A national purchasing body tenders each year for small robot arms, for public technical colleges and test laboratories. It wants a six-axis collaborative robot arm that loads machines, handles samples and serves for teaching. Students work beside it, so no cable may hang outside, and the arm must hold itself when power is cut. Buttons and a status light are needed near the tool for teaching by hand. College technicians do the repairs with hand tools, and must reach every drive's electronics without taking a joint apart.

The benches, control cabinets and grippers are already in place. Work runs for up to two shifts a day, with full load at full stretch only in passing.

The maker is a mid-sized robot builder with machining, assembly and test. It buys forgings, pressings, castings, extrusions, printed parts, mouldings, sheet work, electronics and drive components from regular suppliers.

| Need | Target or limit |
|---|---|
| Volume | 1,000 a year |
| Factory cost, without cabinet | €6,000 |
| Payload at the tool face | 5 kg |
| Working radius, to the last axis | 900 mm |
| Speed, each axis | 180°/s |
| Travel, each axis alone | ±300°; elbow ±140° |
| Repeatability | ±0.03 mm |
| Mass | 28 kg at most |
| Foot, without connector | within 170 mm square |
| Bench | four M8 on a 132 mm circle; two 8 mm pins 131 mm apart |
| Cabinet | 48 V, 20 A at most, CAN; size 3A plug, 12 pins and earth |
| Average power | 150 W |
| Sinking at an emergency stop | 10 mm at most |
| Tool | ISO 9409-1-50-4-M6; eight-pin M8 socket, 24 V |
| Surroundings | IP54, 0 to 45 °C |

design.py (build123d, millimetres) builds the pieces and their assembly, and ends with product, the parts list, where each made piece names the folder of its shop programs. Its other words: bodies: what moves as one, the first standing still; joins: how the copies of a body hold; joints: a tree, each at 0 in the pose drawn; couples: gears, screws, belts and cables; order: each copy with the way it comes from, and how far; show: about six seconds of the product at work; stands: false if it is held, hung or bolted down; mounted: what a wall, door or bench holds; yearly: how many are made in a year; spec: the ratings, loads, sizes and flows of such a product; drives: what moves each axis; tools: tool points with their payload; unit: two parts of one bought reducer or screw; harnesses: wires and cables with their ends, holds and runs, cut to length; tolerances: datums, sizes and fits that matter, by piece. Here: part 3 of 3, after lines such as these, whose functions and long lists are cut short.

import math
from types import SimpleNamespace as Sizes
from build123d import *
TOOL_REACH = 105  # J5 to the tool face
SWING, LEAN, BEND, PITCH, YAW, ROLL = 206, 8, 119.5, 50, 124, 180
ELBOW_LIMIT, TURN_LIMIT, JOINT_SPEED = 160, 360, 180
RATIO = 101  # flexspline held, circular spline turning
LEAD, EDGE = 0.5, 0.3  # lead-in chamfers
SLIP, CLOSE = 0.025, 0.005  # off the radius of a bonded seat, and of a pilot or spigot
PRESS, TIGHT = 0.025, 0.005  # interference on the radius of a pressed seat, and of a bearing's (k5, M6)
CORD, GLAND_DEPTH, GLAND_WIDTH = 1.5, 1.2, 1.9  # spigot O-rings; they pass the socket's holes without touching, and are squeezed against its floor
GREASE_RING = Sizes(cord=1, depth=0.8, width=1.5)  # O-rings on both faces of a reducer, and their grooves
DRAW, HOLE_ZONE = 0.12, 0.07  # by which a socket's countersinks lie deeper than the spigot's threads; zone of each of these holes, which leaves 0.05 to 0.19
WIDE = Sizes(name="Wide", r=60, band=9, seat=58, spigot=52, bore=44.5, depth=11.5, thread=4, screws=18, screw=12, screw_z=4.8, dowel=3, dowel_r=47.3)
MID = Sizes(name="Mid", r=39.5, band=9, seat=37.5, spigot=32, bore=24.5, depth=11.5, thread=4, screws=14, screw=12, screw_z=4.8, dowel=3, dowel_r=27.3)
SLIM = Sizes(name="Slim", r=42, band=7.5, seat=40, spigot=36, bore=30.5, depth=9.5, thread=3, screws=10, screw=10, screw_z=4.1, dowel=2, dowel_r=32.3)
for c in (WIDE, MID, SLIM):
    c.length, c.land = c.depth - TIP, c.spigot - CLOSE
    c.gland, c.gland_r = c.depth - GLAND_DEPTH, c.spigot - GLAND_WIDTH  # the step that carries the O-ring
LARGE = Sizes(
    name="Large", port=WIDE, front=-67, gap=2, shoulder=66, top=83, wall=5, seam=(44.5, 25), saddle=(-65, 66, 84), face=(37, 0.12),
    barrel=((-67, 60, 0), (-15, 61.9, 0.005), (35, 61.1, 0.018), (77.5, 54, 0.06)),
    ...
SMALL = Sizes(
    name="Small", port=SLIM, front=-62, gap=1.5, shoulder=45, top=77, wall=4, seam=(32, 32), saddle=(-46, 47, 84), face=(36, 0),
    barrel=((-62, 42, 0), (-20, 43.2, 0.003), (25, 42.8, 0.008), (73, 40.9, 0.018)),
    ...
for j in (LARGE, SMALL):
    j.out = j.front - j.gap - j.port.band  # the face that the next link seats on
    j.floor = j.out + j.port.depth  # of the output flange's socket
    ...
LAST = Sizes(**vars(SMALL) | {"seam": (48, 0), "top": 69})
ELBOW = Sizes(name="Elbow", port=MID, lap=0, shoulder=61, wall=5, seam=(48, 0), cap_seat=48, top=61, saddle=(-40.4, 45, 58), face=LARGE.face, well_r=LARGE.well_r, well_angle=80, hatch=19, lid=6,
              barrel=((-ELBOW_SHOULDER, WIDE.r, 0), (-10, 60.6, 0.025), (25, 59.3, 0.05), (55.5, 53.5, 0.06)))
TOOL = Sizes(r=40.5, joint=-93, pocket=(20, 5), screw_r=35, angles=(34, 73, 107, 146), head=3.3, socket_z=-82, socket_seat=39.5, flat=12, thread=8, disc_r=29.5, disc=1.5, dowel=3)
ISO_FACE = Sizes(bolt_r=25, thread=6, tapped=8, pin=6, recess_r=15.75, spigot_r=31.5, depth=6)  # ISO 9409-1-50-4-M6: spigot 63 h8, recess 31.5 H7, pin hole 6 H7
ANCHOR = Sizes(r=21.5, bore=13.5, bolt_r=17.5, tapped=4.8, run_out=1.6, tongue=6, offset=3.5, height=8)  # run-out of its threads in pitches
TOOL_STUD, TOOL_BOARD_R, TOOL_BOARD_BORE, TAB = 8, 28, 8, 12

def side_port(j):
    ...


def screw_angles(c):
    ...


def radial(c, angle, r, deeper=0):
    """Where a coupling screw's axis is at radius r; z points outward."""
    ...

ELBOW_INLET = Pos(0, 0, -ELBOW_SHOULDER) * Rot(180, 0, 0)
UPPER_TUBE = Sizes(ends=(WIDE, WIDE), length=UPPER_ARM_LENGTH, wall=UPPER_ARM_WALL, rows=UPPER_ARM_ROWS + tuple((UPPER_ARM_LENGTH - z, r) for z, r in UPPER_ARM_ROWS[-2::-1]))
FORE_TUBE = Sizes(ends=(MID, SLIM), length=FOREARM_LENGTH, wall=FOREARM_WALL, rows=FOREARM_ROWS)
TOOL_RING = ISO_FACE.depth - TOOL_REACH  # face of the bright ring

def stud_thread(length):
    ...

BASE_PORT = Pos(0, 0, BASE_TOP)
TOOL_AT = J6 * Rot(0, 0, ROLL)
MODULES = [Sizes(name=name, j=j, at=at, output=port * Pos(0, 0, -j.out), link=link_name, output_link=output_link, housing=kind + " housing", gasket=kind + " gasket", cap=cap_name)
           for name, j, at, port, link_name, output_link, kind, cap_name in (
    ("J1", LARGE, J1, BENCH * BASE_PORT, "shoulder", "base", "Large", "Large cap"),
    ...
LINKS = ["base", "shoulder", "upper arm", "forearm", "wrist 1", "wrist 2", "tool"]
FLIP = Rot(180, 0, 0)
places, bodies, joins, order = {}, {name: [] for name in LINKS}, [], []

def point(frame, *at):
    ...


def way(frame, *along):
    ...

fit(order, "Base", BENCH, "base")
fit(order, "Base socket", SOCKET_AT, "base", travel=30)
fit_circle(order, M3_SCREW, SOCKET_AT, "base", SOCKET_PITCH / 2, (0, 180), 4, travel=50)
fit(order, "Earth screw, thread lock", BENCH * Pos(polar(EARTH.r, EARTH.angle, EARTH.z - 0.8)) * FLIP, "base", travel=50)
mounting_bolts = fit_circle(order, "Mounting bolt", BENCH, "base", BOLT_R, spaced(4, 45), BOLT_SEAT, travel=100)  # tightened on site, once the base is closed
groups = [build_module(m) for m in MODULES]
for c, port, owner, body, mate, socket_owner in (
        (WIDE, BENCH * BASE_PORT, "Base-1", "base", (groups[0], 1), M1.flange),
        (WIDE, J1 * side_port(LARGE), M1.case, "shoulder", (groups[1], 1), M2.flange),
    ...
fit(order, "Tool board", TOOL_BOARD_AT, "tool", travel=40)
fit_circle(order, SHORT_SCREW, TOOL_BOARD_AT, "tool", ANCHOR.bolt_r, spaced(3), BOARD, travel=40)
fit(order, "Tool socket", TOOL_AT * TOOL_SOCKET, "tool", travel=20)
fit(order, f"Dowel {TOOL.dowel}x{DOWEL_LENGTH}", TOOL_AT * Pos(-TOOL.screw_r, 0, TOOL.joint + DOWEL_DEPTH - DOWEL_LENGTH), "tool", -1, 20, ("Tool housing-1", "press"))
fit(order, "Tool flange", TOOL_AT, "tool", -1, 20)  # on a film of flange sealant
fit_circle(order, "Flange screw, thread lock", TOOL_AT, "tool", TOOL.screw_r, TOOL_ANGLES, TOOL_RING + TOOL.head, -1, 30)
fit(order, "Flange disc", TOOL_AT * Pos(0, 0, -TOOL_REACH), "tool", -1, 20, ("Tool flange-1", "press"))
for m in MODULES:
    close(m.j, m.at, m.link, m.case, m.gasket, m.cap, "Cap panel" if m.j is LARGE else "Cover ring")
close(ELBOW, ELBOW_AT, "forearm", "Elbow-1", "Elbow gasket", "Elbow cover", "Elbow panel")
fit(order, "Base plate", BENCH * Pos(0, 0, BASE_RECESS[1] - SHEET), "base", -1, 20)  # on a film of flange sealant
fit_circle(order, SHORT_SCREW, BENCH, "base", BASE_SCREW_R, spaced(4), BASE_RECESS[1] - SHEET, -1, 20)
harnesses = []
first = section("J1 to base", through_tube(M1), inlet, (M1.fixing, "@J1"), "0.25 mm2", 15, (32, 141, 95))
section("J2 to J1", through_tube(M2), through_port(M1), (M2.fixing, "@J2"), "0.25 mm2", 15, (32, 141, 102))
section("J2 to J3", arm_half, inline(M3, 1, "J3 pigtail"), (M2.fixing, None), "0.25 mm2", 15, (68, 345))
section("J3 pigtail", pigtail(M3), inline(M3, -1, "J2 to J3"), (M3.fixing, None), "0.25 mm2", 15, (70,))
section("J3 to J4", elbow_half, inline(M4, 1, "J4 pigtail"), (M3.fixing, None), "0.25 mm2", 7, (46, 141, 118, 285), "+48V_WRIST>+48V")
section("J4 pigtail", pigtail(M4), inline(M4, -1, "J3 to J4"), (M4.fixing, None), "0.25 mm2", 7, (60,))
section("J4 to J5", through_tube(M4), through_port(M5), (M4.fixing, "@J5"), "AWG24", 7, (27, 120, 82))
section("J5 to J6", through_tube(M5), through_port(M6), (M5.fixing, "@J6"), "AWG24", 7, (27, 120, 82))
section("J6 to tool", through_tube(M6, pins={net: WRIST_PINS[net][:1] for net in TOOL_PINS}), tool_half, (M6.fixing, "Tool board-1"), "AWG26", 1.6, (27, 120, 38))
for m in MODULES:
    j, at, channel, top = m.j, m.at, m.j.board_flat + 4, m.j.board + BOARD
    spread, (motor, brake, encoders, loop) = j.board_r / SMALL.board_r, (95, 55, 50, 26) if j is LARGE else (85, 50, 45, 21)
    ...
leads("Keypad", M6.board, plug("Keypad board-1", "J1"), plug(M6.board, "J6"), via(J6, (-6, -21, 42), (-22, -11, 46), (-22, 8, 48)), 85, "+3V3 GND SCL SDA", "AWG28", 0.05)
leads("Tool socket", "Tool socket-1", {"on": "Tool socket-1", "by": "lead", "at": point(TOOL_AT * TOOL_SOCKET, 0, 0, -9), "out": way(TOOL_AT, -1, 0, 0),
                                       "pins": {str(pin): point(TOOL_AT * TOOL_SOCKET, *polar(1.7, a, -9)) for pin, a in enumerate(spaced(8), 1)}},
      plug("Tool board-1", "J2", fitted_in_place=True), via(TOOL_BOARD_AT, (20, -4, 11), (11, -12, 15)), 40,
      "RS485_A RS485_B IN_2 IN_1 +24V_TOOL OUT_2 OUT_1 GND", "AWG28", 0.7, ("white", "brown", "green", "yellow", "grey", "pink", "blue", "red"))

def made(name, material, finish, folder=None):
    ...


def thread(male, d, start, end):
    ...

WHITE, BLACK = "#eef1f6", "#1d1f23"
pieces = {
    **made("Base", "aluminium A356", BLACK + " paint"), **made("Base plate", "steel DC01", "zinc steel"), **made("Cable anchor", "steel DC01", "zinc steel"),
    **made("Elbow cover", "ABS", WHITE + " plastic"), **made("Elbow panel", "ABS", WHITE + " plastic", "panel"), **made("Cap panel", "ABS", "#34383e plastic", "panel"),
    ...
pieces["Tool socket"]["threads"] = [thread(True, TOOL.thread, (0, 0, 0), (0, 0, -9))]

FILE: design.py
for names, material, finish in ((("Large housing", "Small housing", "Last housing", "Upper arm", "Elbow", "Forearm"), "aluminium A356", WHITE + " paint"),  # all castings T6
                                (("Large cap", "Small cap", "Keypad cover"), "ABS", BLACK + " plastic"),
                                (("Large gasket", "Small gasket", "Last gasket"), "foam", "black rubber"),  # all gaskets are closed-cell EPDM
                                (("Wide band", "Mid band", "Slim band"), "silicone", WHITE + " rubber")):
    for name in names:
        pieces |= made(name, material, finish)
for c in (WIDE, MID, SLIM):
    pieces[f"{c.name} O-ring"] = {"bought": f"ORING {round(2 * c.gland_r - 1)}x{CORD}"}  # drawn as stretched on its gland
    pieces[f"Countersunk screw M{c.thread}x{c.screw}, thread lock"] = {
        "bought": f"countersunk screw DIN 965 M{c.thread} x {c.screw}, six-lobe, 10.9", "material": "bolt steel 23MnB4", "finish": "blackened steel", "grams": round(c.thread ** 2 * c.screw / 170, 1),
        "threads": [thread(True, c.thread, (0, 0, -c.thread / 2), (0, 0, -c.screw))]}
for name in places:
    kind, _, size = name.partition(",")[0].rpartition(" ")
    if kind in ("Cap screw", "Button screw", "Set screw", "Dowel"):
        pieces[name] = {"bought": {"Cap screw": "ISO4762 ", "Button screw": "ISO7380 ", "Set screw": "ISO4026 ", "Dowel": "ISO2338 "}[kind] + size}
for length in (*LARGE.studs, *SMALL.studs, TOOL_STUD):
    pieces[f"Stud M3x{length}"] = {"bought": f"steel board pillar, male-female, M3 x {length} + {stud_thread(length)}", "material": "free-cutting steel 11SMnPb30", "finish": "zinc steel", "grams": 0.2 * length,
                                   "threads": [thread(True, 3, (0, 0, -0.75), (0, 0, -stud_thread(length))), thread(False, 3, (0, 0, length), (0, 0, length - 6))]}


def drawing(datums, *features, frame=Pos()):
    """Each face is given by a radius and a height on it."""
    return {"general": "ISO 2768-mK", "datums": [point(frame, r, 0, z) for r, z in datums], "features": list(features)}


def held(r, z, size, frame=Pos(), **words):
    return {"at": point(frame, r, 0, z), "size": size, **words}


def level(r, z, place, frame=Pos()):
    return {"at": point(frame, r, 0, z), "place": place}


def screw_ring(c, r, port, deeper=0):
    return [{"at": point(port * radial(c, a, r, deeper), 0, 0, 0), "position": HOLE_ZONE} for a in screw_angles(c)]


def spigot_fit(c, port):
    return [held(c.land, c.screw_z, "h7", port), held(c.gland_r, c.length - LEAD, "h9", port), level(c.gland_r + CORD / 2, c.gland, 0.03, port), *screw_ring(c, c.spigot - 2, port)]


def socket_fit(c, port):
    return [held(c.spigot, c.screw_z, "H7", port), level(c.gland_r + CORD / 2, c.depth, 0.03, port), *screw_ring(c, c.spigot + 1, port, DRAW)]


# What centres the wave generator in its reducer and sets its depth, what seals, each link on the next, and the tool on its flange
tolerances = {
    "Tool flange": drawing([(TOOL.disc_r, -TOOL_REACH), (ISO_FACE.recess_r, TOOL_RING - 1)], held(ISO_FACE.recess_r, TOOL_RING - 1, "H7"), held(ISO_FACE.spigot_r, TOOL_RING - 1, "h8", position=0.03))}
for name, c, port, *more in (("Base", WIDE, BASE_PORT), ("Elbow", WIDE, ELBOW_INLET, *spigot_fit(MID, side_port(ELBOW))), ("Tool housing", SLIM, Pos(0, 0, SMALL.out))):
    tolerances[name] = drawing([(c.spigot + 2, 0), (c.land, c.screw_z)], *spigot_fit(c, port), *more, frame=port)
for name, t in (("Upper arm", UPPER_TUBE), ("Forearm", FORE_TUBE)):
    (near, far), far_end = t.ends, Pos(0, 0, t.length) * FLIP
    tolerances[name] = drawing([(near.spigot + 2, 0), (near.spigot, near.screw_z)], *socket_fit(near, Pos()), level(far.spigot + 2, 0, 0.03, far_end), *socket_fit(far, far_end))
for name, j in (("Large housing", LARGE), ("Small housing", SMALL), ("Last housing", LAST)):
    g = j.gear
    tolerances[name] = drawing([(g.bolt_r, g.back), (g.r, g.back - 1)], held(g.r, g.back - 1, "H7"), held(j.bearing.r, j.seat + 1, "H6", position=0.02, ra=0.8),
                               held(j.motor.r, j.rear, "H6", position=0.02), level(j.plate_bolt_r, j.sleeve, 0.05), level(j.o_rings[1] - LEAD, g.back + GREASE_RING.depth, 0.02),
                               *spigot_fit(j.port, side_port(j)))
for name, j in (("Large housing", LARGE), ("Small housing", SMALL), ("Last housing", LAST), ("Elbow", ELBOW)):
    tolerances[name]["datums"].append(point(side_port(j), j.port.spigot + 2, 0, 0))  # the side port's shoulder
for j in (LARGE, SMALL):
    g, s, t = j.gear, j.shaft, j.tube_bearing
    tolerances[f"{j.name} bearing plate"] = drawing(
        [(j.plate_bolt_r, j.sleeve), (j.plate_pilot, j.rear + 1)], held(j.plate_pilot, j.rear + 1, "h6"), held(j.bearing.r, j.fixed + 1, "H6", position=0.02, ra=0.8), level(j.lip_r + LEAD, j.fixed, 0.02))
    tolerances[f"{j.name} rotor shaft"] = drawing(
        [(j.journal + LEAD, j.fixed), (j.journal, j.seat + 2)], held(j.journal, j.seat + 2, "js5", ra=0.4), held(j.journal, j.fixed + 2, "js5", position=0.008, ra=0.4),
        held(-s.nose, j.keys[0], "h5", position=0.008, ra=0.4), level(s.nose + LEAD, j.hub + g.hub, 0.05), level(s.bore + 1, j.nose, 0.1),
        held(j.track, j.boss + 1, "h8", position=0.02, ra=0.4), held(j.nose_track, j.seal_top - 1, "h8", position=0.02, ra=0.4), held(t.r - TIGHT, j.tail - 2, "JS6", position=0.03))
    tolerances[f"{j.name} output flange"] = drawing(
        [(g.out_r, g.face), (g.spline_r, g.face + 1)], held(g.spline_r, g.face + 1, "H7"), held(j.nose_seal.r, g.face, "H8", position=0.05), held(j.tube_seat, j.floor + 1, "H7", position=0.03),
        level(j.o_rings[0] - LEAD, g.face - GREASE_RING.depth, 0.02), level(j.port.spigot + 2, j.out, 0.03), *socket_fit(j.port, Pos(0, 0, j.out)))
    tolerances[f"{j.name} cable tube"] = drawing(
        [(ANCHOR.bore, j.floor), (j.tube_seat - CLOSE, j.floor + 1)], held(j.tube_seat - CLOSE, j.floor + 1, "h6"), held(j.tube_r, j.tail - 2, "h6", position=0.03, ra=0.8))

HOME = {"J1": 270 - SWING, "J2": LEAN, "J3": BEND, "J4": 180 - PITCH, "J5": 180 - YAW, "J6": 180 - ROLL}

# The limits are the controller's, which also stops short of poses where links would meet
RANGES = {name: [home + side * (ELBOW_LIMIT if name == "J3" else TURN_LIMIT) for side in (-1, 1)] for name, home in HOME.items()}

product = {
    "name": "CR5 six-axis collaborative robot arm",
    "yearly": 1000,
    "pieces": pieces,
    "bodies": bodies,
    "joins": joins,
    "joints": [{"name": m.name, "type": "hinge", "on": on, "moves": moves, "at": point(m.at, 0, 0, m.j.gear.back - m.j.gear.ring / 2), "axis": way(m.at, 0, 0, 1), "range": RANGES[m.name]}
               for m, on, moves in zip(MODULES, LINKS, LINKS[1:])]
    + [{"name": m.name + " rotor", "type": "hinge", "on": m.link, "moves": m.name + " rotor", "at": point(m.at, 0, 0, m.j.stack), "axis": way(m.at, 0, 0, 1)} for m in MODULES],
    "couples": [{"follows": m.name + " rotor", "drive": m.name, "ratio": RATIO if m.link == on else -RATIO, "between": [m.generator, m.spline if m.link == on else m.flexspline], "unit": True}
                for m, on in zip(MODULES, LINKS)],
    # At 80% the motors give 145 and 34 N m without end. The large reducer bears a mean torque of 140 N m (87 for its full life at 2000 rpm) and 204 at the peak;
    # the small one 24 and 54. Through the gearing the brakes hold 202 and 40 N m
    "drives": [{"joint": m.name, "by": [m.stator, m.magnets], "rated": 140 if m.j is LARGE else 24, "peak": 200 if m.j is LARGE else 50, "speed": JOINT_SPEED, "brake": True} for m in MODULES],
    "tools": [{"on": "Tool flange-1", "at": point(TOOL_AT, 0, 0, -TOOL_REACH), "payload_kg": 5}],
    "tolerances": tolerances,
    "harnesses": harnesses,
    "order": order,
    "show": [{"move": {"J1": -25, "J2": -5, "J3": 35, "J4": 118, "J5": 90 - YAW, "J6": -180}, "seconds": 1.4},
             {"move": {"J2": -28, "J3": 25, "J4": 85}, "seconds": 0.8},
             {"move": {"J2": 0, "J3": 50, "J4": 138}, "seconds": 0.8},
             {"move": {"J1": 75, "J2": -38, "J3": 48, "J4": 98}, "seconds": 1.3},
             {"move": {"J6": 180}, "seconds": 2.2},
             {"move": dict.fromkeys(RANGES, 0), "seconds": 1.5}],
    "spec": {"grams": 25000, "volts": 48, "watts": 150, "ip": 54, "celsius": [0, 45], "mates": [["Base-1", "PCD 132"], ["Tool flange-1", "PCD 50"]]},
    "stands": False,
    "mounted": ["Base-1", *mounting_bolts],
}
